Subject: Dryer for the moulding machine's feed throat

Hello,

We sell auxiliary equipment to injection moulders. Damp pellets spoil their parts, and they keep asking us for a hot air hopper dryer that stands directly on the machine's feed throat. We expect to sell 800 a year. It is a middle-market product: price counts, but so does a long life.

A machine uses up to 40 kg of pellets an hour. They are 2.5 to 4 mm in size and weigh 0.65 kg per litre, and they need two hours in air of up to 140 °C. The operator must see, without opening anything, when less than an hour's supply is left. Some customers fill by hand. Others use a loader with a 160 mm square flange, a 120 mm square outlet and four M5 screws on a 140 mm square.

The throat has a flat pad 220 mm square with a 90 mm opening. Four tapped M8 holes lie on a 130 mm circle, one toward the middle of each side. Shut, the dryer may be 900 mm wide and 700 mm deep. There is 1,600 mm of height, including anything that opens. The crane over the machines lifts 100 kg. The supply is 230 V, three-phase, 60 Hz, protected at 16 A.

Colours change several times a week, so old resin must come out into a bag, and the inside must be cleaned, with the dryer in place. Regrind brings bits of steel, which must not reach the screw. Outside walls within reach should stay below 65 °C. With the electrical enclosure open, live parts must be finger-safe (IP2X). A stopped fan or a dead controller must not let it overheat.

We cut, fold, weld, machine and paint in house. Suppliers nearby do castings, forgings, extrusions, plastic and rubber mouldings, spinnings, plating and electronics.

Regards

# The design

**How much air, and which way**

Two hours at 40 kg/h is 80 kg of pellets, or 123 L. I allow about 3 m³ of air per kilogram of resin, which is 2.0 m³/min, and design for 2.2. Heating that from 20 to 140 °C takes 2.2/60 × 1.2 × 1005 × 120 = 5.3 kW, so the heater gets 6 kW: six finned hairpins of 1 kW, paired in series and connected in delta. They draw 6000/(230 × √3) = 15.1 A.

The blower can push cool air into the heater or draw hot air out of it. Hot air has 413/293 = 1.4 times the volume, and would put 140 °C beside the motor. So the blower comes first and hangs under the heater, which hangs on the barrel's side. The control cabinet sits on the heater's front. A separate floor unit would need a long hot hose.

The air could enter through a perforated hopper wall or from a pipe in the middle. A jacket behind a perforated wall collects dust and is hard to clean at each colour change. I take the central pipe. It ends in a diffuser 222 mm across with 288 slots, 2 mm wide, narrower than the smallest pellet. Their area, about 10,100 mm², is nearly three times the pipe's bore. The air then rises through the pellets and leaves at the lid.

A slim barrel of 450 mm bore would hold the 80 kg within the height. But the air would rise (524/450)² = 1.36 times faster than in a 524 mm bore, through a bed about a third deeper, so the resistance would be at least 1.8 times as high. I take 524 mm. Barrel and cone hold 135 + 24 L, less 6 L for pipe and diffuser: 153 L.

The wheel is 230 mm across and runs at 3400 rpm on a bought 120 W motor. I estimate 1380 Pa at the design flow, against 1255 Pa needed by a hopper full of 3 mm pellets at 160 °C. An empty hopper lets more air through and loads the motor more, so the intake has a damper.

**Hot metal inside cool walls**

A bare barrel would be nearly as hot as its air. So it has a 1.21 mm stainless liner, 9 mm of glass-fibre felt and a painted 1.52 mm steel skin. With 0.37 m²K/W from liner to room, 140 °C inside passes 120/0.37 = 324 W/m², and the skin sits some 32 K above the room.

The liner grows 626 × 17e-6 × 120 = 1.3 mm, more than the skin does. I therefore weld it to the top ring and not to the bottom one. Its lower end slides through the bottom ring, and a silicone sponge closes the gap. The inner cone hangs by its rim in the same way, and its spout slides in a seal. The heater's duct hangs from a deck, with its cold end on sponge. The heater box is held by four M6 studs in 10 mm holes, so the air outlet can find its own centre in the inlet flange.

The cleaning door opens 179 × 206 mm of the liner, and its insulated plug lies flush inside so that no pellets lodge there. A slot of 17 × 170 mm in it shows the level. Its pane is polysulphone, because acrylic softens below the drying temperature.

**86 kg on a narrow foot**

Heater, blower and cabinet weigh about 290 N and hang 400 mm from the axis: 116 N m. Spread over 86 kg, that puts the centre of mass about 140 mm out, beyond the foot's edge at 94 mm. The dryer has to be bolted down.

The machine's M8 holes lie under the ribs and the magnet chamber of the base, where no spanner reaches. So a 7.94 mm steel plate goes on first with countersunk M8 screws, and four M6 bolts on a 116 mm square hold the base to it. Tipping over the plate's edge, and leaving out the help of the weight on the foot, two of them share 116/0.14 = 830 N. A hard push at the lid, 500 N at a height of 1.11 m, adds 555 N m, and they then share 671/0.14 = 4,800 N. That is 2,400 N each, and an M6 bears 6,200 N even in class 4.8.

The base carries the column, a magnet chamber, a drain spout and the seats for its door. Welded up, it would have many inside seams to trap pellets. At 800 a year I sand-cast it in A356 round one core. Three rods of samarium-cobalt magnets, which stand the heat, catch steel and draw out forward. Above them a slide gate travels 60 mm over a 56 mm throat. The drain lets old resin into a bag.

**Making and assembling it**

The hopper's cones, the lid and the diffuser hood are spun. Walls and boxes are laser-cut or punched, rolled or folded, then welded, and the outer ones are painted. The blower casing and the smaller castings justify gravity dies, which give thinner, cleaner walls than sand. The controller's housing is moulded. Motor, elements, switchgear, hinges, latches and O-rings are bought.

Assembly goes upward: throat plate, base with magnets and gate, cones, barrel. Eight M6 bolts clamp barrel and cones by their rims, on steel spacers that keep the sponge from being crushed. Then come pipe and diffuser, door, heater, blower, cabinet and lid. For lifting, three eye bolts replace the lid's bolts.

**Check against the brief**

- 80 kg charge: met struck level, with 99 kg less some 4 below the diffuser's slots. Under a loader's heap I estimate 90 less 4, which is too close to count as shown: the heap's slope must be measured.
- 140 °C at the design flow: to be tested, and missed with a hopper full of 2.5 mm pellets. The heater has 0.7 kW to spare, or 0.4 kW with elements 5% weak, but the blower's pressure reserve is only a tenth with 3 mm pellets. A bed of 2.5 mm ones resists at least 3/2.5 = 1.2 times as much, 1,070 Pa instead of 890, so the path needs 1,430 Pa and the blower gives 1,380. A stronger wheel and motor must be worked out, and the whole dryer still kept within 16 A.
- Pellets of 2.5 mm: met, with 2 mm slots.
- Level: missed as yet. One hour's resin, 40 kg or 62 L, stands at about 670 mm, within the window's 566 to 736 mm, but no mark shows it. The window's frame needs one.
- Loader: met, with a port to its flange under a blanking plate. By hand: met, through the lid's hinged half.
- Throat: met. The foot is 188 mm square and the throat plate's opening 90 mm.
- Room: met. 805 × 594 mm shut. The lid's moving half reaches about 1,420 mm as it swings.
- Crane: met as drawn, at 86 kg empty of 100. The stronger blower and the felt and guards named below are still to be weighed.
- Supply: to be tested. Heater and blower draw about 15.8 A, which leaves almost nothing of the 16 A for the elements' tolerance. The usual +5% would pass it, so they are ordered at +0/−5%.
- Emptying and cleaning in place: to be tested, and missed for the last quarter of a litre. Door and lid give access for cleaning. Through a gap of 2.5 mm or more between the liner's lower edge and the cone, the smallest pellets would slip and lodge behind it, so the gap is 1.8 mm cold. Growing 1.3 mm down and 0.5 mm out, the liner closes it by up to 1.2 mm, to 0.6 mm hot. Whether the 0.7 mm left cold and the 0.6 mm left hot cover the scatter of liner and cone is to be checked. The drain falls at only 30°, which is to be tested; if pellets stay in it, it must be steeper. About a quarter of a litre below the drain still goes to the machine, and some pellets stay on the chamber floor until its door is opened. Both must be sucked out through it, with the gate shut and the machine's screw stopped. Whether the client accepts that is still to be asked; if not, the drain must sit lower.
- Steel: to be tested. A bit can pass midway between two rods, 14 mm from either. If it gets through, a fourth rod must be added, placed so that the pellets still pass between the rods.
- 65 °C outside: missed in places. I expect the barrel's skin to meet it, at about 52 °C in a 20 °C room, and will test it there, on the door and the top ring, where metal bridges the insulation, and on the heater box. I expect the cones to miss it, because they have only an air gap, and also the lid, the sight window, the inlet flange and the base, which have no insulation or too little. The cones must get felt between them, with room for it up to the rim, the lid felt and an outer skin, and the rest cool guards, clear at the window. The rims need guards too, because the inner cone's hot rim lies directly on the outer one's. The crane leaves 14 kg for all this.
- IP2X: finger-safe switchgear, and a shroud over the relay board. To be checked with the test finger.
- Overheating: to be tested, and missed if the controller dies with its heater relay closed. The heater needs the blower's contactor closed. A separate 180 °C cut-out trips the main breaker without the controller, and 138 °C links back it up. But at the design flow 6 kW heat the air to 20 + 120 × 6/5.3 = 156 °C, and neither acts. An independent limiter at the air inlet, set to suit the resin, must be added.
- Price: not costed.
- Long life: not shown. The hours that bearings, elements and hot seals last must be worked out.

Other trade-offs remain. A band with one screw would open faster than the eight bolts in the rims. But the screw would pull outside its hoop and bend it to an estimated 195 MPa at 2 N m, against a yield of 230, so it could be tightened by fingers only, which is too little against a hard push at the lid. For the bolts I take a push of 500 N, 0.63 m above the rims. With the heater's 116 N m that makes 431 N m, and leaving out the barrel's weight, the bolt that is pulled hardest takes 4 × 431/(8 × 0.57) = 380 N, which is little for an M6. The cone's own rim, 1.52 mm thick, would bend at each bolt, so a 6.35 mm ring welded under it takes the threads. The bolts may be taken out only with the barrel on the crane. Without them, barrel and heater would stand loose on the rim, and a hard push at the lid could topple them. The base is 17 to 18 mm thick at two places fed through a 10 mm wall, so the first casting will be cut open there. The edges of the large sheets are brushed by hand, which depends on the operator. A burr left on can cut, so every edge within reach is checked before assembly, and brushed again where it catches.

The felt and the guards against hot walls are still to be worked out: the cones' new shapes, the lid's outer skin round its ports and hinges, and the guards' fixings. The model that follows has none of them yet, nor the level mark, the stronger blower and the limiter at the air inlet. All of these hold up its release.

design.py (build123d, millimetres) builds the pieces and their assembly, and ends with product, the parts list, where each made piece names the folder of its shop programs. Its other words: bodies: what moves as one, the first standing still; joins: how the copies of a body hold; joints: a tree, each at 0 in the pose drawn; stops: copies that meet at the end of a range; loops: pins that close a linkage; followers: pushed along until they touch; cables: drawn only; order: each copy with the way it comes from, and how far; show: about six seconds of the product at work; stands: false if it is held, hung or bolted down; mounted: what a wall, door or bench holds; along: threaded on before the wire is fixed; carries: the load of its use; yearly: how many are made in a year; spec: the ratings, loads, sizes and flows of such a product; drives: what moves each axis; tools: tool points with their payload. Part 1 of 6:

FILE: design.py
"""Hot air hopper dryer, 100 kg: down-blowing, 6 kW heater, 0.12 kW blower, 230 V three-phase.

The blower draws room air through its damper and drives it up over six elements, across into the barrel and down
the pipe to the diffuser. From there it rises through the pellets and leaves by the lid. Dried pellets fall
through the gate and past three magnet rods into the moulding machine, on whose feed throat the base stands.

z is up, the hopper's axis is x = y = 0, the door faces -y and the heater +x.
"""
import math

from build123d import *


# ---------------------------------------------------------------- sizes: stock

G26, G20, G18 = 0.46, 0.91, 1.21  # sheet gauges
G16, G14, G13, G12, G11, G10 = 1.52, 1.9, 2.28, 2.66, 3.04, 3.42
PAD_T, PLATE, THICK_PLATE = 4.76, 6.35, 7.94
PITCH = {3: 0.5, 4: 0.7, 5: 0.8, 6: 1, 8: 1.25, 12: 1.75, 16: 1.5, 20: 1.5}
CLEAR = {3: 3.4, 4: 4.5, 5: 5.5, 6: 6.6, 8: 9, 12: 12.5, 16: 16.4, 20: 20.4}  # clearance holes
CLINCH_HOLE, STANDOFF_HOLE = {3: 4.2, 4: 5.4, 5: 6.4}, {3: 4.2, 4: 7.1}
PIVOT_HOLE, RIVET_HOLE, TAPPING_PILOT = {4: 4.3, 5: 5.3}, 3.1, 3.3
WASHER_T, WAVE_T = 1.6, 0.5  # plain washers, and wave washers as fitted
SEAL_T, SEAL_SQUEEZE = 3.5, 1  # silicone sponge of cones and lid, and the squeeze of the cones' and the duct's
SAND_DRAFT, DIE_DRAFT, CAST_FILLET = 1, 2, 3
CAST_STOCK, DIE_STOCK = 2.5, 1.5  # for machining
WELD_SINK = 0.08  # a flat end melts this far into a curved wall

# ---------------------------------------------------------------- sizes: base

# Foot, and the plate under it, which four countersunk M8 screws hold to the moulding machine's feed throat
FOOT, FOOT_EDGE, FOOT_LIP = 188, 14, (3, 4)
FOOT_BOLTS, FOOT_BOLT_D, FOOT_WASHER = 116, 6, 18
FOOT_SEAT, FOOT_DRAFT = 13.8, 2  # flats under the washers, milled in from the side because the flange overhangs them
THROAT_T, FOOT_BOLT_L = THICK_PLATE, 14  # the bolts take 6.5 of thread and end 1.4 above the moulding machine
THROAT_PLATE, THROAT_CORNER, OUTLET_D = 164, 10, 90
MOUNT_CIRCLE, MOUNT_SINK = 130, 18.4  # ISO 10642 M8, the heads just under the face

# Column, ribs and flange
COLUMN_D, COLUMN_BORE, THROAT_D = 78, 66, 56
RIB_T, RIB_X, RIB_TOE, RIB_Z, WEB_Y = 7, 65, 78, (32, 160), 50
BASE_FLANGE_R, BASE_FLANGE_EDGE, BASE_FLANGE_Z = 98, 170.3, 171.5
BASE_TOP, CONE_BOLT_R = 180, 80
SEAT_FROM, SEAT_W, SEAT_R = 47, 18, 8  # flats under the cone's bolts

# Slide gate
GATE_W, GATE_FRONT, GATE_BACK = 74, -182, 126
GATE_Z, GATE_GRIP, GATE_STROKE = 176.4, 20, 60

# Magnet chamber, with the hinge's ear and the latch's pad
CHAMBER_Z, CHAMBER_D, CHAMBER_BORE, CHAMBER_CORE = 92, 110, 94, 91
CHAMBER_FRONT, CHAMBER_BACK, CHAMBER_END = -56, 66, 6
EAR_H, EAR_SEAT_X = 30, -66
LATCH_PAD_H, LATCH_TAP = 26, 6.5

# Magnet door: ring, glass, the hinge's tab and the latch's fork
PORT_D, PORT_T, PORT_SIGHT, PORT_BACK = 112, 10, 96, 0.5
GLASS_D, GLASS_T, GLASS_Z, GLASS_SEAT = 100, 4, 3.3, 101
PORT_TAB, PORT_TAB_H, PORT_TAB_T = -92, 36, 6
PORT_HINGE_X, PORT_KNUCKLE, PORT_LEAF_T = -89, 9, 4.2
PORT_SCREW_X, PORT_SCREWS = -81, 17
PORT_LATCH_X, PORT_FORK, PORT_LUG_H = 58, 7, 28
FORK_R, FORK_L, FORK_SLOT, FORK_LIP = 4, 15, 5, 2

# Magnet grid; in each rod, like poles face each other across steel discs
GRID_L, GRID_R, GRID_TURN = 113, 29, 79
GRID_SIDE, GRID_HOLE, GRID_INSET = 28, 25, (2, 20)
ROD_D, ROD_WALL, ROD_SEAT, PLUG_D = 22.225, 1.2, 20.2, 20.25  # 7/8 inch tube
MAGNET_D, MAGNET_L, MAGNETS, PLUG_WELD = 19, 18, 5, 1
PLUG_L, STACK_SPRING = 4.2, (13, 18)
STACK_ROOM = GRID_L - 2 * PLUG_L - MAGNETS * MAGNET_L - (MAGNETS - 1) * G11  # a wave spring in it takes up the stack's scatter of 1.1

# Drain spout at the rear, and its shutter
DRAIN_AT, DRAIN_SLOPE = (84, 63), 30  # its mouth
DRAIN_D, DRAIN_BORE, DRAIN_L, DRAIN_RIB = 46, 36, 52, (14, 46)
SHUTTER_PIVOT, SHUTTER_STOP, SHUTTER_PIN = 29, 11, 3
SHUTTER_OPEN, SHUTTER_TAB, SHUTTER_TAP = 90, (16, 12), 10

# ---------------------------------------------------------------- sizes: hopper

# Cones
NECK_R, NECK_TOP, NECK_BEND = 100, 216, 20
CONE_R, RIM_R, RIM_Z, SPUN_BEND = 273, 293, 475.5, 4
INNER_FLOOR_R, INNER_CONE_R, CONE_RING_R = 33, 267.9, 93
SPOUT_D, SPOUT_WALL, SPOUT_HOLE = 57.15, 1.5, 58  # 2 1/4 inch tube
SPOUT_Z, SPOUT_SEAL_D, SPOUT_HUG = BASE_TOP + 3, 84, 2
INNER_ROOM = 6  # under the inner cone, for its growth, 0.6, and for the spinnings' scatter
INNER_Z = BASE_TOP + G16 + THICK_PLATE + INNER_ROOM
SEAL_Z = RIM_Z + G16 + G18
BARREL_Z = SEAL_Z + SEAL_T - SEAL_SQUEEZE + G10

# Rim bolts, M6
RIM_BOLT_R, RIM_SPACER_D = 285, 12  # outside the seal, whose squeeze the spacers set

# Barrel; angles run from the front toward the heater
BARREL_R, TOP_RING_R, LID_TOP = 275, 292, 1110
LID_STANDOFF = G10 + G12  # through the top ring, and as far above it as the lid's stiffener is thick
LID_BOSS_D, LID_BOSS_COLLAR = 10, (15.875, 3)  # the standoff's hole, and its collar under the ring
BARREL_TOP = LID_TOP - G16 - LID_STANDOFF
BARREL_H = BARREL_TOP - BARREL_Z
SEAM_RIVETS, SEAM_RIVET_AT, SEAM_RIVET_PITCH = 12, -58, 53
SEAM_AT, SEAM_GAP, STRAP_HALF = -60, 0.6, 4  # the skin's butt and the strap behind it
LINER_R, WOOL_T, WOOL_GAP = 262, 9, 8  # with the cone and less pipe and diffuser, 153 L struck level: 100 kg at 0.655 kg/L
LINER_SKIRT, LINER_PLAY = 8, 1  # through the bottom ring: hot, the liner is 1.3 longer and 0.5 larger in radius, and its gap to the cone 0.6 instead of 1.8
WOOL_R0, WOOL_R1 = LINER_R + G18, BARREL_R - G16
BLANKET_R = (WOOL_R0 + WOOL_R1 - G18 - WOOL_T) / 2
SPACER_D, SPACER_WALL, SPACER_PLAY, WOOL_HOLE = 15.875, 2, 0.3, 18  # 5/8 inch tube

# Cleaning door, and its insulated plug
DOOR_Z, DOOR_H, DOOR_HALF, DOOR_CORNER = 655, 246, 27, 8
DOOR_R1 = BARREL_R + PAD_T
DOOR_R0 = DOOR_R1 - G13
OPENING_H, OPENING_HALF = 206, 20
FRAME_W, FRAME_LAP, FRAME_PLAY = 20, 8, 0.6  # the flange of the door's frame floats behind the skin: hot, it is 1.2 lower and 0.5 further out
FRAME_R = WOOL_R1 - FRAME_PLAY - G16
DOOR_SEAL_W, DOOR_SEAL_HALF, DOOR_SEAL_T = 10, 22, 6  # on that flange, squeezed by 1.4 cold and 1.9 hot
PLUG_H, PLUG_HALF, SIGHT_TUBE = 203, 19.6, (1, 15.875)

# Sight window
WINDOW_W, WINDOW_H, WINDOW_CORNER, WINDOW_DROP = 44, 200, 4, 4
SLOT_W, SLOT_H = 17, 170
WINDOW_SCREW_AT, WINDOW_SCREW_PITCH = 3.1, 91.5
WINDOW_SEAL_T, WINDOW_SQUEEZE, PANE_T = 1, 0.2, 2
PANE_R = DOOR_R1 + WINDOW_SEAL_T - WINDOW_SQUEEZE

# The door's hinges and toggle latches
FITTING_Z = (DOOR_Z - 86, DOOR_Z + 86)
HINGE_AT, HINGE_H, HINGE_LEAF = -28, 48, 24
HINGE_T, FLAP_T, HINGE_RISE = 6, 8.5, 6.5
HINGE_SCREW_X, HINGE_SCREWS = 16, 30
HINGE_PAD, LATCH_PAD, PAD_CORNER = (16, 46), (28, 32), 2
LATCH_AT, LATCH_SCREWS = 32.2, (16, 21)
LATCH_PIVOT, LATCH_PIN = (-11, 11), (16, 12)
LATCH_GIVE = 0.2  # what the seal yields as a latch passes centre
KEEPER_AT, KEEPER_BAR, KEEPER_RIVETS = 25, (-8.5, 9), 6
BOLT_LEGS, BOLT_TAIL = 23, 18

# Small draw latches of magnet door, lid and cabinet
DRAW_PIVOT_Z, DRAW_PIN, DRAW_SCREWS = 7.5, (14, 6), (-17, -8)
DRAW_HEAD_X, DRAW_HEAD_D = -42, 5
DRAW_REACH = -DRAW_HEAD_X - DRAW_HEAD_D / 2 - LATCH_GIVE
CATCH_W, CATCH_SLOT, CATCH_FLAT = 20, 4.4, 1.8  # their forked keepers
CATCH_TIP, CATCH_RISE = 4, 35

# Lid
LID_R, LID_SKIRT, LID_GAP = 297, 12, 1.5
LID_BOLT_R, LID_BOLT_AT = 284, (8, 90, 172)
LID_SEAL = (270, 278)
LID_BAR_X, LID_BAR_H, LID_BAR_L = (-8, 34), 25, 514  # the stiffener
LID_TONGUE_X, LID_TONGUE_L, LID_BAR_HOLE = 26, 536, 10  # its flange runs on over the top ring, and clears the hinges' nuts
LID_HINGE_Y, LID_HINGE_L = (-200, 0, 200), 60
LID_HINGE_RISE, LID_HINGE_T, LID_HINGE_SCREWS = 3.5, 1.5, (30, 40)
LID_LATCH_R, LID_KEEPER_L = 295, 46
LID_BRACKET_W, LID_BRACKET_ENDS = 34, (-23, 13)

# Ports for a loader and for the exhaust
LOADER_AT, LOADER_PORT, LOADER_PORT_CORNER = (125, -65), 120, 8
LOADER_PLATE, LOADER_CORNER, LOADER_SCREWS = 160, 6, 140
GASKET_T, GASKET_SQUEEZE = 2, 0.4
EXHAUST_AT, EXHAUST_D, EXHAUST_WALL, EXHAUST_H = (115, 135), 101.6, 1.5, 32
EXHAUST_FLANGE, EXHAUST_SCREW_R = 150, 65
SCREEN_HOLE, SCREEN_PITCH = 6, 7.5  # at the exhaust and at the blower's eye

# Air inlet
INLET_Z, INLET_END, INLET_HUB_D = 950, 326, 88
INLET_FLANGE_D, INLET_FLANGE_T, INLET_BOLT_R = 160, 8, 67
INLET_BORE, INLET_LEAD, OUTLET_END = 70.4, 2, 310  # the outlet may stand 5 further in or out
OUTLET_HOLE = 94  # in the heater's wall, which the hub enters
INLET_RINGS, RING_GROOVE_D, RING_GROOVE_W = (280.5, 320), 74.6, 4  # O-rings 69 x 3
LAGGING_X, LAGGING_T = (285, 317.5), 6
CLIP_W, CLIP_T = 9, 0.7
SENSOR_X, SENSOR_Z, SENSOR_SEAT, SENSOR_TOP = 301.5, 42, 14, 26

# Down pipe, and the diffuser, whose waist is at DIFFUSER_Z
PIPE_D, PIPE_WALL, PIPE_BEND = 69.85, 2, 160  # 2 3/4 inch tube
PIPE_END, PIPE_FLANGE, PIPE_FLANGE_CORNER = 287, 130, 15
DIFFUSER_Z, DIFFUSER_R, DIFFUSER_LAP = 450, 110, 16  # it passes between pipe and liner, and out through the lid
HOOD_TOP_R, HOOD_H, HOOD_PLAY = 43, 100, 0.3
SOCKET_D, SOCKET_WALL, SOCKET_L = 73.025, 1.3, 40  # 2 7/8 inch tube
DIFFUSER_TIP_R, DIFFUSER_DROP = 22, 110
SLIT, SLIT_PITCH, SLIT_FIRST = (2, 18), 23, 17  # narrower than a pellet; down the slope from the waist
SLITS = (72, 72, 72, 36, 36)  # in each row
PIPE_FOOT = DIFFUSER_Z + HOOD_H

# ---------------------------------------------------------------- sizes: heater

# Box and cap
HEATER_X, HEATER_W, HEATER_D = 399, 162, 200
HEATER_Z, HEATER_TOP = 556, 1061
HEATER_H = HEATER_TOP - 2 * G18 - HEATER_Z
CAP_H, CAP_SCREWS, CAP_SCREW_DROP, CAP_PLAY = 13, 126, 7.5, 0.6

# Air duct, baffle and deck inside it
DUCT_W, DUCT_D, BOARD_SHORT = 112, 150, 3.5
DUCT_SEAL, DUCT_SEAL_T = (132, 170), 6  # the duct hangs from the deck, and its cold end grows 1 into this sponge
AIR_PORT_L, AIR_PORT_CORNER, AIR_PORT_Y = 85, 26, 2.5
BAFFLE_Z, BAFFLE_SLOT, BAFFLE_WEB = 636, (96, 9.5), 3
DECK_Z, DECK_TAB, DECK_TAB_PITCH = 1018, 20, (50, 54)
DECK_PORT, MICA_T = (102, 142), 1

# Elements
ELEMENTS, ELEMENT_PITCH, ELEMENT_SHIFT = 6, 23, 12
ELEMENT_LEGS, ELEMENT_L, SHEATH_D, TERMINAL_H = 50, 400, 8.5, 20
FIN_D, FIN_T, FIN_PITCH, COLD_END = 21, 0.6, 5, 100
ELEMENT_PLATE, ELEMENT_SCREWS = (136, 174), (122, 160)
PROTECTOR_AT, PROTECTOR_STEM, PROTECTOR_TABS = (42, -59), 70, (-4.6, 0, 4.6)
LINK_W, LINK_STRIP, TERMINAL_WASHER_T = 10, (14, 2.4), 1
ROOF, ROOF_T, ROOF_HOLE, ROOF_NOTCH = (99, 140), 25, 18.5, 22  # insulation under the element plate
ROOF_STRAP_W, ROOF_STRAP_Y = 16, (-ELEMENT_PITCH / 2, 1.5 * ELEMENT_PITCH)
ELEMENT_Z = DECK_Z + G13 + MICA_T

# Bracket on the barrel, and the conduit to the cabinet
BRACKET_X, BRACKET_Z = 300, 690
BRACKET_W, BRACKET_H, BRACKET_FOOT = 196, 152, 18
BRACKET_STUDS, BRACKET_HOLE = (150, 114), 10  # the studs float by 2, so that the outlet in its bore locates the heater
HEATER_SPACER_D, HEATER_SPACER_L = 19.05, HEATER_X - HEATER_W / 2 - BRACKET_X  # 3/4 inch bar
HEATER_SPACER_BORE, HEATER_STUD_L, HEATER_WASHER_T = 8.5, 35, 3  # the bore clears the stud's flange and weld
CONDUIT_D, CONDUIT_RIB, FITTING_L = 15, 4, 20
CONDUIT_Y, CONDUIT_Z = -76, 1033
CONDUIT_BORE, LOOM_D, POWER_CORE, CONTROL_CORE = 10.6, 8, 2.7, 1.7  # four FEP cores of 2.5 mm2 and three of 0.75 fill 34%

# ---------------------------------------------------------------- sizes: blower

# Casing; its own z lies along the shaft, x to the rear, y up
NECK_AT, NECK_OFFSET = (8, -21), 86  # the outlet's middle, from the heater's middle and from the shaft
BLOWER_X, BLOWER_Y, BLOWER_Z = HEATER_X + NECK_AT[0], NECK_AT[1] - NECK_OFFSET, 377
SCROLL_HALF, SCROLL_CROWN, SCROLL_WALL = 51, 8, 4
VOLUTE_R, VOLUTE_STEP = 132, 6  # its radius grows by a step at each quarter turn
SCROLL_BOSS = 10  # screw bosses
EYE_R, SHAFT_OPENING_R = 65, 9
LUG_OUT, LUG_D, LUG_T, LUG_AT = 7, 12, 7, (77, 138, 207, 282, 345)
NECK_LUG = (146.5, 110)

# Outlet neck, with the arrow that gives the sense of rotation, and its flange
NECK_FRONT, NECK_BACK, NECK_FLAT = 42, 135, (80, 102)
NECK_H = HEATER_Z - MICA_T - BLOWER_Z
ARROW_AT, ARROW_LEAN, ARROW_L, ARROW_H = (112, 62), 10, 34, 1
ARROW_SHAFT, ARROW_HEAD = 4, (12, 16)
BLOWER_FLANGE_D, BLOWER_FLANGE_T = 156, 8
BLOWER_BOLT_R, FLANGE_SEAT = 69, 13

# Inlet cover and damper
COVER_R, COVER_SCREW_R = 117, 110
COVER_ROOT, COVER_FACE_R, COVER_H = 88, 81, 29
SECTOR_AT, SECTOR, SECTOR_CORNER = 12, 60, 2.5
SECTOR_R0, SECTOR_R1 = 11, 72
DAMPER_R, DAMPER_OPEN = 75, 14
TAB_R, TAB_W, TAB_H = 64, 10, 10

# Motor, and the vented shield that carries it
SHIELD_R, SHIELD_H, SHIELD_FLANGE_R, SHIELD_SCREW_R = 99, 23, 115, 109
VENTS, VENT, VENT_Z = 96, (4, 6.5), 7
SHIELD_T = G10  # the motor rocks on it at 160 Hz, nearly three times its speed
MOTOR_D, MOTOR_L, MOTOR_GLAND = 104, 103, 15
MOTOR_SPIGOT, MOTOR_SCREW_R = 60, 37.5  # IEC 63 B14 face
SHAFT_D, SHAFT_END, SHAFT_NECK = 11, 23, 30  # lengthened shaft
MOTOR_Z = -SCROLL_HALF - SHIELD_H

# Impeller, with its hub and inlet sleeve. The blades take the air at 28 degrees and leave it 30 degrees forward of radial, at 40.6 m/s.
# At 2.2 m3/min, which 6 kW heat to nearly 160 C, the wheel gives 890 Pa and volute and neck recover 490, for 105 W at the shaft.
# Full of 3 mm pellets at 160 C, the path takes 1255 of these 1380 Pa: bed 890, pipe 195, exhaust 80, intake 60, slots 30.
IMPELLER_R, IMPELLER_EYE_R, IMPELLER_Z = 115, 50, -28
SLEEVE_GAP, SLEEVE_LAP = 1.5, 4  # in the impeller's eye
SLEEVE_NOSE, SLEEVE_LIP, SLEEVE_BEND = 10, 5, 2.5
BLADES, BLADE_H, BLADE_TAB = 24, 16, 36
BLADE_CENTRE, BLADE_R, BLADE_ARC, BLADE_TURN = (99, 0), 50, 80, -36
HUB_D, HUB_FLANGE, HUB_SCREW_R = 22, 50, 18
KEY, KEY_L, KEY_SUNK, KEYWAY_TO = 4, 16, 2.5, SHAFT_D / 2 + 1.8  # DIN 6885
HUB_Z, HUB_L, HUB_BORE = MOTOR_Z + SHAFT_NECK, SHAFT_END + 0.5, SHAFT_D + 0.02
HUB_SEAT = IMPELLER_Z - HUB_Z

# ---------------------------------------------------------------- sizes: control cabinet

# Box and door; its own z points out of the back wall toward the door, y up
CAB_X, CAB_Z = 394, 736
CAB_W, CAB_H, CAB_D, CAB_CORNER = 159, 370, 100, 8
CAB_DOOR_D, CAB_DOOR_EDGE, CAB_DOOR_GAP = 13, 5, 1.5
CAB_BORDER_W, CAB_BORDER_H, CAB_BORDER_SLOPE = 7, 1, 3  # raised round the door's face
CAB_RIM, CAB_RIM_SIDES, CAB_RIM_CORNER = 9, (7, 14), 4  # top and bottom; latch side and hinge side
CAB_SEAL_W, CAB_SEAL_T = 6.5, 2.2
CAB_RAIL_T, CAB_RAIL, CAB_SCREWS = THICK_PLATE, (110, 25.4), (80, 250)
CAB_Y, CAB_FRONT = -HEATER_D / 2 - CAB_RAIL_T, CAB_D + CAB_DOOR_GAP + CAB_DOOR_D

# Hinges, latches and stay; the stay's places are x and z
CAB_HINGE_Y, CAB_HINGE_L, CAB_HINGE_RISE, CAB_OPEN = (-105, 105), 50, 2.5, 105
CAB_LATCH_Y, CAB_KEEPER_Z = (-87, 87), 103
STAY_PIVOT, STAY_PIN = (28, 101), (10, 84)
STAY_W, STAY_BRACKET, STAY_PAD = 14, (40, 24), 40
STAY_PIN_D, STAY_PIN_L, STAY_FOOT = 6, 7, (15.875, 8)

# Right wall: louvres, rating plate, breaker, mains terminals and the blower's cable
LOUVRES, LOUVRE_PITCH, LOUVRE_Y, LOUVRE_Z = 5, 11, 105, 44
LOUVRE_L, LOUVRE_W, LOUVRE_H = 42, 8, 3.5
RATING_Y, RATING_Z, RATING_PLATE = 50, 54, (50, 35)
BREAKER_Y, BREAKER_Z, BREAKER_WINDOW, BREAKER_SCREWS = -54, 50, (66, 36), 85
MODULE, BREAKER_H, BREAKER_DEEP = 18, 81, 68  # DIN 43880
BREAKER_W = 4 * MODULE  # three poles and the shunt trip
BREAKER_RISE, BREAKER_HAT_H, BREAKER_FEET, BREAKER_PILOT = 3, 34, 92, 2.4  # its rail lies above the window's middle
SUPPLY_Y, SUPPLY_Z, SUPPLY_CUTOUT, SUPPLY_SUNK = -115, 53, (66, 39), 6
SUPPLY_BARB = (-14, -11)  # of the clear cover over the terminals' screws
CABLE_Y, CABLE_HOLE, CABLE_D = -151, 13, 7
GRIP_Y, GRIP_SCREWS = -170, 24

# Left wall: entries of the conduit, the sensor's lead, the supply cable and the RS485 line
ELBOW_Y, ELBOW_Z, ELBOW_OUT, ELBOW_RISE, ELBOW_R = 122, 40, 19, 22, 14
SENSOR_HOLE, SENSOR_TIE_Y, SENSOR_LEAD_D = (72, 24), 100, 4
SUPPLY_HOLE, SUPPLY_CABLE_D, BUS_HOLE = (-58, 24), 11, (150, 20)

# Backplate, with switchgear on DIN rail 35 x 7.5
BACKPLATE, BACKPLATE_SCREWS, BACKPLATE_Z = (136, 340), (116, 320), 6
BACKPLATE_NOTCH = (18, 42)  # lets the breaker's bracket pass
RAIL_AT, RAIL_L, RAIL_SCREWS = ((0, 38), (-23, -117)), (136, 90, 69), (116, 70, 44)
SWITCHGEAR_X = (-44, 2, 53.5)  # the breaker's leads rise straight between the heater's contactor and the control fuses
FUSE_W, CONTROL_FUSE_H, TERMINAL_PITCH, END_STOP_W = 17.5, 58, 8.2, 6

# Earth studs, and the ties that lead the door's wires from the wall to the door
DOOR_EARTH_AT, CAB_EARTH_AT, HEATER_EARTH_AT, CAP_EARTH_AT = (60, -20), (40, 45), (-40, 1041), (-66, 45)
HEATER_BOND_X, HEATER_BOND_Z = (350, 278), 660  # the hopper's bonds lie at the rear: from the heater to its bracket
RIM_BOND_AT, RIM_BOND_Z, BOND_WIRE_D = (125, 140), (545, 420), 4  # and from the barrel to the cone
EARTH_WIRE_D, RING_LUG_T, RIBBON_D = 3, 0.8, 5
TIE_BASE, TIE_RISE, WALL_TIE_Z, DOOR_TIE_X = 19, 6, 84, 60
WIRE_TIE_Y, RIBBON_TIE_Y = (-150, -60), (156, 100)

# Relay board, and the connectors of both boards
RELAY_BOARD, RELAY_BOARD_SCREWS, BOARD_T = (100, 70), (90, 60), 1.6
RELAY_BOARD_AT, RELAY_BOARD_RISE = (0, 130), 8
SHROUD, SHROUD_T, SHROUD_RISE, SHROUD_SKIRT = (106, 76), 1, 25, 18  # wires pass under its skirt, a finger doesn't
MAINS_AT, MAINS_PITCH = (-9, -29.5), 7.5
SENSOR_AT, BUS_AT, ALARM_AT = (-44.5, -8), (-44.5, 14), (-44.5, -18)
RIBBON_FROM, RIBBON_TO = (-14, 28), (10, -28)

# Controller: bezel, film, display and keys
BEZEL_Y, BEZEL, BEZEL_H = 105, (102, 90), 7
BEZEL_FACE = [(-45.5, -39.5), (45.5, -39.5), (49, 43), (-49, 43)]
FILM, FILM_Y, FILM_T = (84, 66), 7, 0.25
LCD, LCD_Y = (49, 29), 12
BADGE, BADGE_Y = (31, 7), -31.5
KEYS, KEY_PITCH, KEY_W, KEY_Y = 5, 12, 9, -16
SWITCH_H, KEY_SKIRT, KEY_WEB, KEY_RISE = 2.5, 11.6, 0.6, 1  # over PTS810 switches

# Its board and rear cover
PANEL_BOARD, PANEL_SCREWS, PANEL_BOARD_Z = (82, 70), (72, 60), -3
PANEL_CUTOUT, PANEL_DEEP = (88, 76), 22
BUZZER_AT, SOUND_SLOT, SOUND_PITCH = (31, 3), (14, 3), 6
BEZEL_T, PLASTIC_T = 2.8, 2  # walls of bezel and cover
POST_D, COVER_LIP, RIB_W, RIBBON_PORT = 5.8, 3.5, 1.3, (24, 11)

ADD, CUT, COMMON = Mode.ADD, Mode.SUBTRACT, Mode.INTERSECT


# ---------------------------------------------------------------- sketches and features

def polar(r, angle):
    return r * math.cos(math.radians(angle)), r * math.sin(math.radians(angle))


def circle_of(r, count, start=0, at=(0, 0)):
    """Places evenly spaced on a circle."""
    return [(at[0] + x, at[1] + y) for x, y in (polar(r, start + 360 * k / count) for k in range(count))]


def corners(w, h, at=(0, 0)):
    return [(at[0] + i * w / 2, at[1] + j * h / 2) for i, j in ((-1, -1), (1, -1), (1, 1), (-1, 1))]


def pair(apart):
    return [(-apart / 2, 0), (apart / 2, 0)]


def oblong(w, h, r=0, at=(0, 0)):
    return [(u, v, r) for u, v in corners(w, h, at)]


def outline(points):
    """A sketch through corners (u, v) or (u, v, radius)."""
    runs = []
    for before, here, after in zip(points[-1:] + points[:-1], points, points[1:] + points[:1]):
        p = Vector(*here[:2])
        if len(here) > 2 and here[2]:
            a, b = (Vector(*before[:2]) - p).normalized(), (Vector(*after[:2]) - p).normalized()
            r, half = here[2], math.radians(a.get_angle(b)) / 2
            runs.append((p + a * (r / math.tan(half)), p + (a + b).normalized() * (r / math.sin(half) - r), p + b * (r / math.tan(half))))
        else:
            runs.append((p,))
    edges = []
    for run, following in zip(runs, runs[1:] + runs[:1]):
        if len(run) == 3:
            edges.append(Edge.make_three_point_arc(*run))
        if (following[0] - run[-1]).length > 1e-6:
            edges.append(Edge.make_line(run[-1], following[0]))
    return Face(Wire(edges))


def folded(line, t, r):
    """The section of sheet t thick that lies left of a line, with inside radius r, or the one that a corner names."""
    p = [Vector(*q[:2]) for q in line]
    ways = [(b - a).normalized() for a, b in zip(p, p[1:])]
    near, far = [], []
    for k, (a, b) in enumerate(zip(ways[:1] + ways, ways + ways[-1:])):
        q = p[k] + Vector(-a.Y - b.Y, a.X + b.X) * (t / (1 + a.dot(b)))
        turn, inside = a.cross(b).Z, line[k][2] if len(line[k]) > 2 else r
        radii = (0, 0) if abs(turn) < 1e-9 else (inside + t, inside) if turn > 0 else (inside, inside + t)
        near.append((p[k].X, p[k].Y, radii[0]))
        far.append((q.X, q.Y, radii[1]))
    return near + far[::-1]


def prism(points, start, end, along="Z", mode=ADD):
    """Extrudes a sketch along X (drawn in y, z), Y (in x, z) or Z (in x, y)."""
    plane, way = {"X": (Plane.YZ, (1, 0, 0)), "Y": (Plane.XZ, (0, 1, 0)), "Z": (Plane.XY, (0, 0, 1))}[along]
    extrude(Pos(Vector(way) * start) * (plane * outline(points)), end - start, dir=way, mode=mode)


def block(x0, x1, y0, y1, z0, z1, mode=ADD):
    prism([(x0, y0), (x1, y0), (x1, y1), (x0, y1)], z0, z1, mode=mode)


def rounds(d, places, start, end, along="Z", mode=ADD):
    """Cylinders at places given as for prism."""
    spot = {"X": lambda u, v: (start, u, v), "Y": lambda u, v: (u, start, v), "Z": lambda u, v: (u, v, start)}[along]
    way = [along == name for name in "XYZ"]
    with Locations(*[Plane(spot(*p), z_dir=way) for p in places]):
        Cylinder(d / 2, end - start, align=(Align.CENTER, Align.CENTER, Align.MIN), mode=mode)


def holes(d, places, start, end, along="Z"):
    rounds(d, places, start, end, along, CUT)


def bores(d, locations, reach=10):
    """Holes along the z of each location, to both sides."""
    with Locations(*locations):
        Cylinder(d / 2, 2 * reach, mode=CUT)


def turned(points, mode=ADD):
    """Revolves a section (r, z) about z."""
    revolve(Plane.XZ * outline(points), Axis.Z, mode=mode)


def swung(points, first, last, mode=ADD):
    """Revolves a section (r, z) between two angles counted from the front."""
    revolve(Rot(0, 0, first - 90) * (Plane.XZ * outline(points)), Axis.Z, last - first, mode=mode)


def wall(r0, r1, z0, z1):
    return [(r0, z0), (r1, z0), (r1, z1), (r0, z1)]


def drafted(half, low, high, angle=SAND_DRAFT):
    """A section from low to high at both ends, half to each side of its parting, that swells toward the parting."""
    swell = half * math.tan(math.radians(angle))
    return [(-half, low), (0, low - swell), (half, low), (half, high), (0, high + swell), (-half, high)]


def inside_corners(part):
    """The edges at which two faces meet in a hollow."""
    beside = {}
    for face in part.faces():
        for edge in face.edges():
            beside.setdefault(edge, []).append(face)
    found = []
    for edge, faces in beside.items():
        normals = [face.normal_at(edge @ 0.4) for face in faces]
        if len(faces) == 2 and normals[0].dot(normals[1]) < 0.97 and part.is_inside(edge @ 0.4 + (normals[0] - normals[1]).normalized() * 0.1):
            found.append(edge)
    return found


def hexagon(flats):
    return circle_of(flats / math.sqrt(3), 6)


def frame(origin, x, z):
    return Plane(origin, x_dir=x, z_dir=z).location


def on_barrel(angle, r, z):
    """A place on the barrel: x along the wall toward the heater, y up, z outward."""
    return Rot(0, 0, angle) * frame((0, -r, z), (1, 0, 0), (0, -1, 0))


def washer(bore, outside, t):
    with BuildPart() as part:
        turned(wall(bore / 2, outside / 2, 0, t))
    return part.part


def screen(outside_r, field_r, t, screws, screw_d):
    """A disc with a field of staggered holes."""
    d, pitch = SCREEN_HOLE, SCREEN_PITCH
    n, rise = int(field_r / pitch) + 5, pitch * math.sqrt(3) / 2
    field = [((i + j % 2 / 2) * pitch, j * rise) for i in range(-n, n + 1) for j in range(-n, n + 1)]
    with BuildPart() as part:
        pierced = [Wire.make_circle(d / 2, Plane((x, y, 0))) for x, y in field if math.hypot(x, y) < field_r - d / 2]
        pierced += [Wire.make_circle(screw_d / 2, Plane((x, y, 0))) for x, y in screws]
        extrude(Face(Wire.make_circle(outside_r), pierced), t, dir=(0, 0, 1))
    return part.part


MIDDLE = [(0, 0)]
FLIP = Rot(180, 0, 0)


# ---------------------------------------------------------------- standard parts

def pan_screw(d, length):
    """ISO 7045, and tapping screws with the same head."""
    head, high = {2.9: (5.6, 2.4), 3: (5.6, 2.4), 4: (8, 3.1), 4.2: (8, 3.4), 5: (9.5, 3.7)}[d]
    with BuildPart() as part:
        turned([(0, -length), (d / 2, -length), (d / 2, 0), (head / 2, 0), (head / 2, high, high * 0.6), (0, high)])
        for w, h in ((d, d / 5), (d / 5, d)):
            prism(oblong(w, h), high / 2, high, mode=CUT)
    return part.part


def hex_bolt(d, length):
    """ISO 4017."""
    flats, high = {5: (8, 3.5), 6: (10, 4), 8: (13, 5.3)}[d]
    with BuildPart() as part:
        prism(hexagon(flats), 0, high)
        rounds(d, MIDDLE, -length, 0)
    return part.part


def cap_screw(d, length):
    """ISO 4762."""
    head, key = {4: (7, 3), 6: (10, 5)}[d]
    with BuildPart() as part:
        turned([(0, -length), (d / 2, -length), (d / 2, 0), (head / 2, 0), (head / 2, d), (0, d)])
        prism(hexagon(key), 0.45 * d, d, mode=CUT)
    return part.part


def sunk_screw(length):
    """ISO 10642 M4."""
    with BuildPart() as part:
        turned([(0, -length), (2, -length), (2, -2.48), (4.48, 0), (0, 0)])
        prism(hexagon(2.5), -1.8, 0, mode=CUT)
    return part.part


def button_screw(length):
    """ISO 7380 M4."""
    with BuildPart() as part:
        turned([(0, -length), (2, -length), (2, 0), (3.8, 0), (3.8, 2.2, 1.9), (0, 2.2)])
        prism(hexagon(2.5), 0.9, 2.2, mode=CUT)
    return part.part


def rivet(grip):
    """Solid, 3 mm, with a domed head on each side."""
    head, high = 2.65, 1.8
    with BuildPart() as part:
        turned([(0, high), (head, high, 0.95 * high), (head, 0), (1.5, 0), (1.5, -grip), (head, -grip), (head, -grip - high, 0.95 * high), (0, -grip - high)])
    return part.part


def blind_rivet(grip):
    """ISO 15983, 3 mm, as set."""
    head, high, bulb, tail = 3, 1.3, 2.1, 3
    with BuildPart() as part:
        turned([(0, 0), (0.9, 0), (0.9, high), (head, high, 0.9 * high), (head, 0), (1.5, 0), (1.5, -grip), (bulb, -grip), (bulb, -grip - tail, 1.5), (0, -grip - tail)])
    return part.part


def nut(d, high=None):
    flats, usual = {3: (5.5, 2.4), 4: (7, 3.2), 5: (8, 4.7), 6: (10, 5.2), 8: (13, 6.8), 12: (18, 6), 16: (20, 4), 20: (24, 4)}[d]
    with BuildPart() as part:
        prism(hexagon(flats), 0, high or usual)
        holes(d, MIDDLE, 0, high or usual)
    return part.part


def clinch_nut(d):
    body, high, shank = {3: (6.3, 1.5, 4.2), 4: (7.9, 2, 5.4), 5: (8.7, 2, 6.4)}[d]
    with BuildPart() as part:
        turned([(d / 2, -0.9), (shank / 2, -0.9), (shank / 2, 0), (body / 2, 0), (body / 2, high), (d / 2, high)])
    return part.part


def pin(d, length):
    with BuildPart() as part:
        rounds(d, MIDDLE, 0, length)
    return part.part


def threaded_rod(d, length):
    with BuildPart() as part:
        rounds(d, MIDDLE, -length, 0)
    return part.part


def o_ring(bore, cord):
    with BuildPart() as part:
        Torus((bore + cord) / 2, cord / 2)
    return part.part


# ---------------------------------------------------------------- base, gate and magnet

PORT_HINGE_Z = PORT_T - PORT_TAB_T - PORT_KNUCKLE / 2  # from the chamber's mouth
PORT_EAR_Y = CHAMBER_FRONT - PORT_HINGE_Z + PORT_KNUCKLE / 2
PORT_LATCH_Y = CHAMBER_FRONT - PORT_FORK + DRAW_REACH
PORT_SCREW_AT = [(PORT_SCREW_X, s * PORT_SCREWS / 2) for s in (-1, 1)]
GATE_SECTION = folded([(GATE_FRONT, 0), (GATE_BACK - G11, 0), (GATE_BACK - G11, -GATE_GRIP)], G11, 4)
GATE_STOPS = [(0, -NECK_R - 3.2 - GATE_STROKE), (0, NECK_R + 3.2)]  # the heads meet the cone's neck
ROD_AT = circle_of(GRID_R, 3, GRID_TURN)
FOOT_TOP = FOOT_EDGE + FOOT / 2 * math.tan(math.radians(FOOT_DRAFT))
PORT_HOOK_X, PORT_PARTING = PORT_LATCH_X + DRAW_PIN[1], PORT_T - PORT_TAB_T
PORT_LUG_X = PORT_HOOK_X + 5
DRAIN = frame((0, *DRAIN_AT), (-1, 0, 0), (0, *polar(1, -DRAIN_SLOPE)))
THROAT_RECESS = oblong(THROAT_PLATE + 1, THROAT_PLATE + 1, THROAT_CORNER)
MOUNT_HOLES = circle_of(MOUNT_CIRCLE / 2, 4)
SHUTTER_HOLES = [(0, SHUTTER_PIVOT), (0, SHUTTER_PIVOT + SHUTTER_STOP)]


def make_throat_plate():
    with BuildPart() as part:
        prism(oblong(THROAT_PLATE, THROAT_PLATE, THROAT_CORNER), 0, THROAT_T)
        holes(OUTLET_D, MIDDLE, 0, THROAT_T)
        holes(FOOT_BOLT_D, corners(FOOT_BOLTS, FOOT_BOLTS), 0, THROAT_T)
        with Locations(*[(x, y, THROAT_T) for x, y in MOUNT_HOLES]):
            CounterSinkHole(CLEAR[8] / 2, MOUNT_SINK / 2, THROAT_T, 90)
    return part.part


def base_casting():
    """Parted at x = 0, with stock under and round the foot, on the flange, on the mouths of chamber and drain and on the hinge's ear."""
    half, stock, mouth = FOOT / 2 + CAST_STOCK, CAST_STOCK, CHAMBER_FRONT - CAST_STOCK
    edge = FOOT_EDGE - stock * math.tan(math.radians(FOOT_DRAFT))
    with BuildPart() as foot:
        prism(drafted(half, -stock, edge)[:3] + drafted(half, -stock, edge, FOOT_DRAFT)[3:], -2 * half, 2 * half, "Y")
        prism(drafted(half, -half, half), -2 * stock, 2 * edge, mode=COMMON)
    with BuildPart() as flange:
        prism(drafted(BASE_FLANGE_R, BASE_FLANGE_EDGE, BASE_TOP + stock), -half - stock, half + stock, "Y")
        rounds(2 * BASE_FLANGE_R, MIDDLE, 0, 2 * BASE_TOP, mode=COMMON)
    with BuildPart() as chamber:
        rounds(CHAMBER_D, [(0, CHAMBER_Z)], -half, half, "Y")
        prism(drafted(CHAMBER_D / 2 + 1, mouth, CHAMBER_BACK), 0, BASE_TOP, mode=COMMON)
        fillet(chamber.edges().filter_by(GeomType.ELLIPSE).filter_by(lambda e: e.center().Y > 0), CAST_FILLET)
    with BuildPart() as ribs:
        side = [(RIB_TOE + 2, FOOT_EDGE - 2), (RIB_X, RIB_Z[0], 6), (RIB_X, RIB_Z[1], 6), (RIB_X + 10, BASE_FLANGE_EDGE + 2)]
        prism(side + [(-p[0], *p[1:]) for p in side[::-1]], -RIB_T, RIB_T, "Y")
        prism(drafted(RIB_TOE + 3, -RIB_T / 2 + 0.4, RIB_T / 2 - 0.4), 0, BASE_TOP, mode=COMMON)
        web = [(RIB_X + 2, FOOT_EDGE - 2), (WEB_Y, RIB_Z[0] - 3, 6), (WEB_Y, RIB_Z[1], 6), (WEB_Y + 10, BASE_FLANGE_EDGE + 2)]
        extrude(Plane.YZ * outline(web + [(-p[0], *p[1:]) for p in web[::-1]]), RIB_T / 2, both=True, taper=2 * SAND_DRAFT)
    with BuildPart() as spout:
        with BuildSketch(Plane.XY.offset(-DRAIN_L)) as keyhole:
            Circle(DRAIN_D / 2)
            add(outline(oblong(*DRAIN_RIB, DRAIN_RIB[0] / 2, (0, DRAIN_RIB[1] / 2))))
            fillet(keyhole.vertices().filter_by(lambda v: DRAIN_D / 4 < v.Y < DRAIN_D / 2), 2 * CAST_FILLET)
        extrude(amount=2 * DRAIN_L)
        prism(drafted(DRAIN_D / 2 + 1, -DRAIN_L, stock), -DRAIN_D, 2 * DRAIN_D, "Y", COMMON)
    with BuildPart() as part:
        rounds(COLUMN_D, MIDDLE, 0, BASE_TOP)
        add([foot.part, flange.part, chamber.part, ribs.part])
        fillet(inside_corners(part.part), CAST_FILLET)
        ear = oblong(PORT_EAR_Y + PORT_TAB_T + 2 - mouth, EAR_H + 1.5, 2, ((PORT_EAR_Y + PORT_TAB_T + 2 + mouth) / 2, CHAMBER_Z))
        extrude(Plane.YZ.offset(-CHAMBER_BORE / 2) * outline(ear), -PORT_HINGE_X - CHAMBER_BORE / 2, dir=(-1, 0, 0), taper=SAND_DRAFT)
        pad = oblong(-mouth, LATCH_PAD_H + 2, 2, (mouth / 2, CHAMBER_Z))
        extrude(Plane.YZ.offset(CHAMBER_BORE / 2) * outline(pad), PORT_LATCH_X - CHAMBER_BORE / 2, dir=(1, 0, 0), taper=5 * SAND_DRAFT)
        add(DRAIN * spout.part)
        fillet(inside_corners(part.part), CAST_FILLET)
    return part.part


def base_core(prints):
    """Magnet chamber, column, throat and drain, with a print at each opening."""
    drain = DRAIN * Pos(0, 0, -DRAIN_L) * pin(DRAIN_BORE, DRAIN_L + prints)
    with BuildPart() as part:
        rounds(CHAMBER_CORE, [(0, CHAMBER_Z)], CHAMBER_FRONT - prints, CHAMBER_BACK - CHAMBER_END, "Y")
        fillet(part.edges().group_by(Axis.Y)[-1], CAST_FILLET)
        rounds(COLUMN_BORE, MIDDLE, -prints, CHAMBER_Z)
        rounds(THROAT_D, MIDDLE, CHAMBER_Z, BASE_TOP + prints)
        add(drain)
    return part.part


def bolt_seats():
    """The flats under the cone's bolts and under the foot's washers, seen from the side."""
    tall, cone_y = 2 * SEAT_R + 1, polar(CONE_BOLT_R, 45)[1]
    seats = (SEAT_W, cone_y, BASE_FLANGE_Z - tall / 2), (FOOT_WASHER + 2, FOOT_BOLTS / 2, FOOT_SEAT + tall / 2)
    return [oblong(w + 2 * SEAT_R, tall, SEAT_R, (s * y, z)) for w, y, z in seats for s in (-1, 1)]

def make_base():
    half = FOOT / 2
    with BuildPart() as part:
        add(base_casting())
        add(base_core(10), mode=CUT)
        block(-FOOT, FOOT, -FOOT, FOOT, 0, BASE_TOP, COMMON)
        extrude(Face(outline(oblong(2 * FOOT, 2 * FOOT)).outer_wire(), [outline(oblong(FOOT, FOOT, 3)).outer_wire()]), RIB_Z[0], dir=(0, 0, 1), mode=CUT)
        prism(THROAT_RECESS, 0, THROAT_T, mode=CUT)
        prism(oblong(GATE_W + 0.6, 2 * NECK_R), GATE_Z, BASE_TOP, mode=CUT)
        for s in (-1, 1):
            block(s * (half - FOOT_LIP[0]), s * half, -half, half, 0, FOOT_LIP[1], CUT)
            for seat in bolt_seats():
                prism(seat, *sorted((s * SEAT_FROM, s * NECK_R)), "X", CUT)
        holes(CLEAR[FOOT_BOLT_D], corners(FOOT_BOLTS, FOOT_BOLTS), 0, RIB_Z[0])
        holes(CLEAR[8], circle_of(CONE_BOLT_R, 4, 45), RIB_Z[1], BASE_TOP)
        low, high = CHAMBER_Z - CHAMBER_D / 2 - 1, CHAMBER_Z + CHAMBER_D / 2 + 1
        block(-NECK_R, NECK_R, -NECK_R, CHAMBER_FRONT, low, high, CUT)
        holes(CHAMBER_BORE, [(0, CHAMBER_Z)], CHAMBER_FRONT, CHAMBER_BACK - CHAMBER_END - 1, "Y")
        block(-NECK_R, EAR_SEAT_X, CHAMBER_FRONT, PORT_EAR_Y, low, high, CUT)
        block(-NECK_R, EAR_SEAT_X - 6, PORT_EAR_Y + PORT_TAB_T, -WEB_Y / 2, low, high, CUT)
        holes(CLEAR[4], [(x, CHAMBER_Z + z) for x, z in PORT_SCREW_AT], PORT_EAR_Y, PORT_EAR_Y + PORT_TAB_T, "Y")
        holes(3, [(PORT_LATCH_Y + x, CHAMBER_Z) for x in DRAW_SCREWS], PORT_LATCH_X - LATCH_TAP, PORT_LATCH_X, "X")
        extrude(DRAIN * outline(oblong(DRAIN_D + 2, DRAIN_D / 2 + DRAIN_RIB[1] + 2, 0, (0, DRAIN_RIB[1] / 2 - DRAIN_D / 4))), 2 * CAST_STOCK, mode=CUT)
        for d, at in zip((5, SHUTTER_PIN), SHUTTER_HOLES):
            bores(d, [DRAIN * Pos(*at)], SHUTTER_TAP)
    return part.part


def make_drain_shutter():
    """About its pivot; it swings aside until the end of its slot meets the pin."""
    r, (tab, high), play = DRAIN_D / 2 - 1, SHUTTER_TAB, 0.3
    short = math.degrees(play / SHUTTER_STOP)
    with BuildPart() as part:
        with BuildSketch() as plate:
            Circle(SHUTTER_STOP + 6)
            with Locations((0, -SHUTTER_PIVOT)):
                Circle(r)
                Rectangle(tab, r + 1, align=(Align.CENTER, Align.MAX))
            fillet(plate.vertices().filter_by(lambda v: -r < v.Y < -1), 10)
            SlotArc(Edge.make_circle(SHUTTER_STOP, start_angle=90 - SHUTTER_OPEN + short, end_angle=90 - short), SHUTTER_PIN + 2 * play, mode=CUT)
        extrude(amount=G14)
        prism(folded([(-SHUTTER_PIVOT - r - 6, high), (-SHUTTER_PIVOT - r - 6, 0), (-SHUTTER_PIVOT - r, 0)], G14, G14), -tab / 2, tab / 2, "X")
        holes(PIVOT_HOLE[5], MIDDLE, 0, G14)
    return part.part


def make_slide_gate():
    with BuildPart() as part:
        prism(GATE_SECTION, -GATE_W / 2, GATE_W / 2, "X")
        fillet(part.edges().filter_by(Axis.Z).group_by(Axis.Y)[0], 4)
        holes(THROAT_D, [(0, -GATE_STROKE)], 0, G11)
        holes(4, GATE_STOPS, 0, G11)
    return part.part


def magnet_door_casting():
    """Parted at the back of the hinge's tab, with stock on the back, in the opening and on the lug's end."""
    r, sight, back = PORT_D / 2, PORT_SIGHT / 2, PORT_BACK - DIE_STOCK
    lug = oblong(PORT_LUG_X + DIE_STOCK, PORT_LUG_H, 4, ((PORT_LUG_X + DIE_STOCK) / 2, 0))
    tab = oblong(-PORT_TAB, PORT_TAB_H, 4, (PORT_TAB / 2, 0))
    with BuildPart() as part:
        for arms, end in (((lug, tab), PORT_T), ((lug,), back)):
            with BuildSketch(Plane.XY.offset(PORT_PARTING)) as rim:
                Circle(r)
                add([outline(arm) for arm in arms])
                fillet(rim.vertices().filter_by(lambda v: abs(math.hypot(v.X, v.Y) - r) < 0.01 and abs(v.Y) > 1), 6)
            extrude(amount=abs(end - PORT_PARTING), dir=(0, 0, math.copysign(1, end - PORT_PARTING)), taper=DIE_DRAFT)
        fillet(part.edges().group_by(Axis.Z)[-1], 1.5)
        swung([(r - 1, PORT_BACK), (r - 0.2, PORT_BACK), (r, PORT_PARTING, 2), (r + 3, PORT_PARTING), (r - 1, PORT_PARTING + 1)], -107, -73)  # cove behind the tab
        turned([(0, back), (sight - 1.2, back), (sight - 1.5, PORT_PARTING), (sight - 1.3, PORT_T - 2.8), (sight + 1.5, PORT_T), (0, PORT_T)], CUT)
    return part.part


def make_magnet_door():
    """z = 0 is the chamber's mouth; the latch's hook drops through the slot, and its head into the groove."""
    hook, floor = PORT_HOOK_X, PORT_FORK + FORK_R
    with BuildPart() as part:
        add(magnet_door_casting())
        block(-NECK_R, PORT_LUG_X, -NECK_R, NECK_R, PORT_BACK, 2 * PORT_T, COMMON)
        holes(GLASS_SEAT, MIDDLE, 0, GLASS_Z + GLASS_T)
        holes(PORT_SIGHT, MIDDLE, 0, PORT_T)
        holes(CLEAR[4], PORT_SCREW_AT, 0, PORT_T)
        revolve(Pos(hook, 0, floor) * outline([(0, -FORK_L / 2 - FORK_R), (FORK_R, -FORK_L / 2 - FORK_R, FORK_R), (FORK_R, FORK_L / 2 + FORK_R, FORK_R), (0, FORK_L / 2 + FORK_R)]),
                Axis((hook, 0, floor), (0, 1, 0)), mode=CUT)
        prism(oblong(12, FORK_L + 2, FORK_SLOT / 2, (hook + 6, 0)), PORT_FORK + FORK_LIP, PORT_T, mode=CUT)
        prism(oblong(12, FORK_SLOT, FORK_SLOT / 2, (hook + 6 - FORK_SLOT / 2, 0)), 0, PORT_T, mode=CUT)
    return part.part


def make_magnet_glass():
    return pin(GLASS_D, GLASS_T)


def make_grid_plate():
    with BuildPart() as part:
        prism(circle_of(2 * GRID_SIDE, 3, GRID_TURN), 0, G16)
        rounds(CHAMBER_BORE - 0.6, MIDDLE, 0, G16, mode=COMMON)
        holes(ROD_D + 0.2, ROD_AT, 0, G16)
        holes(GRID_HOLE, MIDDLE, 0, G16)
    return part.part


def make_magnet_tube():
    with BuildPart() as part:
        turned(wall(ROD_D / 2 - ROD_WALL, ROD_D / 2, 0, GRID_L))
        for z in (0, GRID_L - PLUG_L):
            holes(ROD_SEAT, MIDDLE, z, z + PLUG_L)
    return part.part


def make_tube_plug():
    """Pressed in, welded in its chamfer and dressed flush."""
    r = PLUG_D / 2
    with BuildPart() as part:
        turned([(0, 0), (r - PLUG_WELD, 0), (r, PLUG_WELD), (r, PLUG_L - 0.5), (r - 0.3, PLUG_L), (0, PLUG_L)])
    return part.part


def make_pole_disc():
    return pin(MAGNET_D - 0.2, G11)


def make_magnet_spring():
    return washer(*STACK_SPRING, STACK_ROOM)


def knuckles(d, length, outer):
    """A hinge's barrel along y: the two ends with the pin, or the middle."""
    if outer:
        rounds(d, MIDDLE, -length / 2, length / 2, "Y")
        holes(d + 0.6, MIDDLE, -length / 4, length / 4, "Y")
        rounds(d / 2, MIDDLE, -length / 4, length / 4, "Y")
    else:
        holes(d + 0.6, MIDDLE, -length / 2, -length / 4 + 0.1, "Y")
        holes(d + 0.6, MIDDLE, length / 4 - 0.1, length / 2, "Y")
        rounds(d, MIDDLE, -length / 4 + 0.1, length / 4 - 0.1, "Y")
        holes(d / 2 + 0.1, MIDDLE, -length / 2, length / 2, "Y")


def make_port_hinge(fixed):
    """Solid butt hinge with tapped leaves, shut, about its pin."""
    s, r = -1 if fixed else 1, PORT_KNUCKLE / 2
    with BuildPart() as part:
        block(0, 16, -15, 15, *sorted((s * (r - PORT_LEAF_T), s * r)))
        knuckles(PORT_KNUCKLE - 0.4, 30, fixed)
        holes(4, [(x - PORT_HINGE_X, y) for x, y in PORT_SCREW_AT], -r, r)
    return part.part


def make_draw_base():
    """Draw latch: it pulls toward +x, and z points away from what it is screwed to."""
    with BuildPart() as part:
        block(-21, 10, -5, 5, 0, 1.2)
        for y in (-5, 3.8):
            prism([(-3.5, 0), (3.5, 0), (3.5, DRAW_PIVOT_Z + 3, 3), (-3.5, DRAW_PIVOT_Z + 3, 3)], y, y + 1.2, "Y")
        for y in (-6.5, 5):
            rounds(3, [(0, DRAW_PIVOT_Z)], y, y + 1.5, "Y")
        holes(CLEAR[3], [(x, 0) for x in DRAW_SCREWS], 0, 1.2)
        block(6, 10, -6.5, 6.5, 0, 3)  # the lever rests here, past centre
    return part.part


def make_draw_lever():
    with BuildPart() as part:
        prism([(-4, 3, 4), (16, 3), (20, 8), (44, 9), (44, 12.2, 2), (-4, 12.2, 4)], -6.5, 6.5, "Y")
        block(-4, 44, -5.1, 5.1, 0, 11, CUT)
        block(-4, 5, -5.1, 5.1, 0, 13, CUT)
        holes(3.1, [(0, DRAW_PIVOT_Z), DRAW_PIN], -7, 7, "Y")
    return part.part


def make_draw_hook():
    """A round-backed cover over the base, pinned to the lever, with the T-hook in its nose."""
    nose, (x, z) = DRAW_HEAD_X + 15, DRAW_PIN
    with BuildPart() as part:
        prism([(-7.7, 3), (7.7, 3), (7.7, 15.5, 5), (-7.7, 15.5, 5)], nose, x + 3, "X")
        prism([(-6.7, 3), (6.7, 3), (6.7, 14.5, 4), (-6.7, 14.5, 4)], nose + 1, x + 3, "X", CUT)
        prism([(nose, 3), (x + 3, 3, 3), (x + 3, z + 3, 3), (x - 6, 12), (x - 6, 15.5), (nose, 15.5)], -8, 8, "Y", COMMON)
        holes(6, [(screw, 0) for screw in DRAW_SCREWS], z, 16)  # for the screwdriver
        rounds(3, [DRAW_PIN], -8.5, 8.5, "Y")
        rounds(3.2, [(0, z)], DRAW_HEAD_X, nose, "X")
        rounds(DRAW_HEAD_D, [(DRAW_HEAD_X, z)], -7, 7, "Y")
    return part.part


def fork(length, t):
    """Keeper of a draw latch: the hook passes at x = 0 and its head lies on top, behind the upturned tips."""
    (out, rise), r = polar(CATCH_TIP, CATCH_RISE), CATCH_SLOT / 2
    with BuildPart() as part:
        prism(folded([(-length, 0), (CATCH_FLAT, 0), (CATCH_FLAT + out, rise)], t, DRAW_HEAD_D / 2), -CATCH_W / 2, CATCH_W / 2, "Y")
        prism([(-r, -r, r), (2 * CATCH_TIP, -r), (2 * CATCH_TIP, r), (-r, r, r)], 0, 2 * CATCH_TIP, mode=CUT)
    return part.part
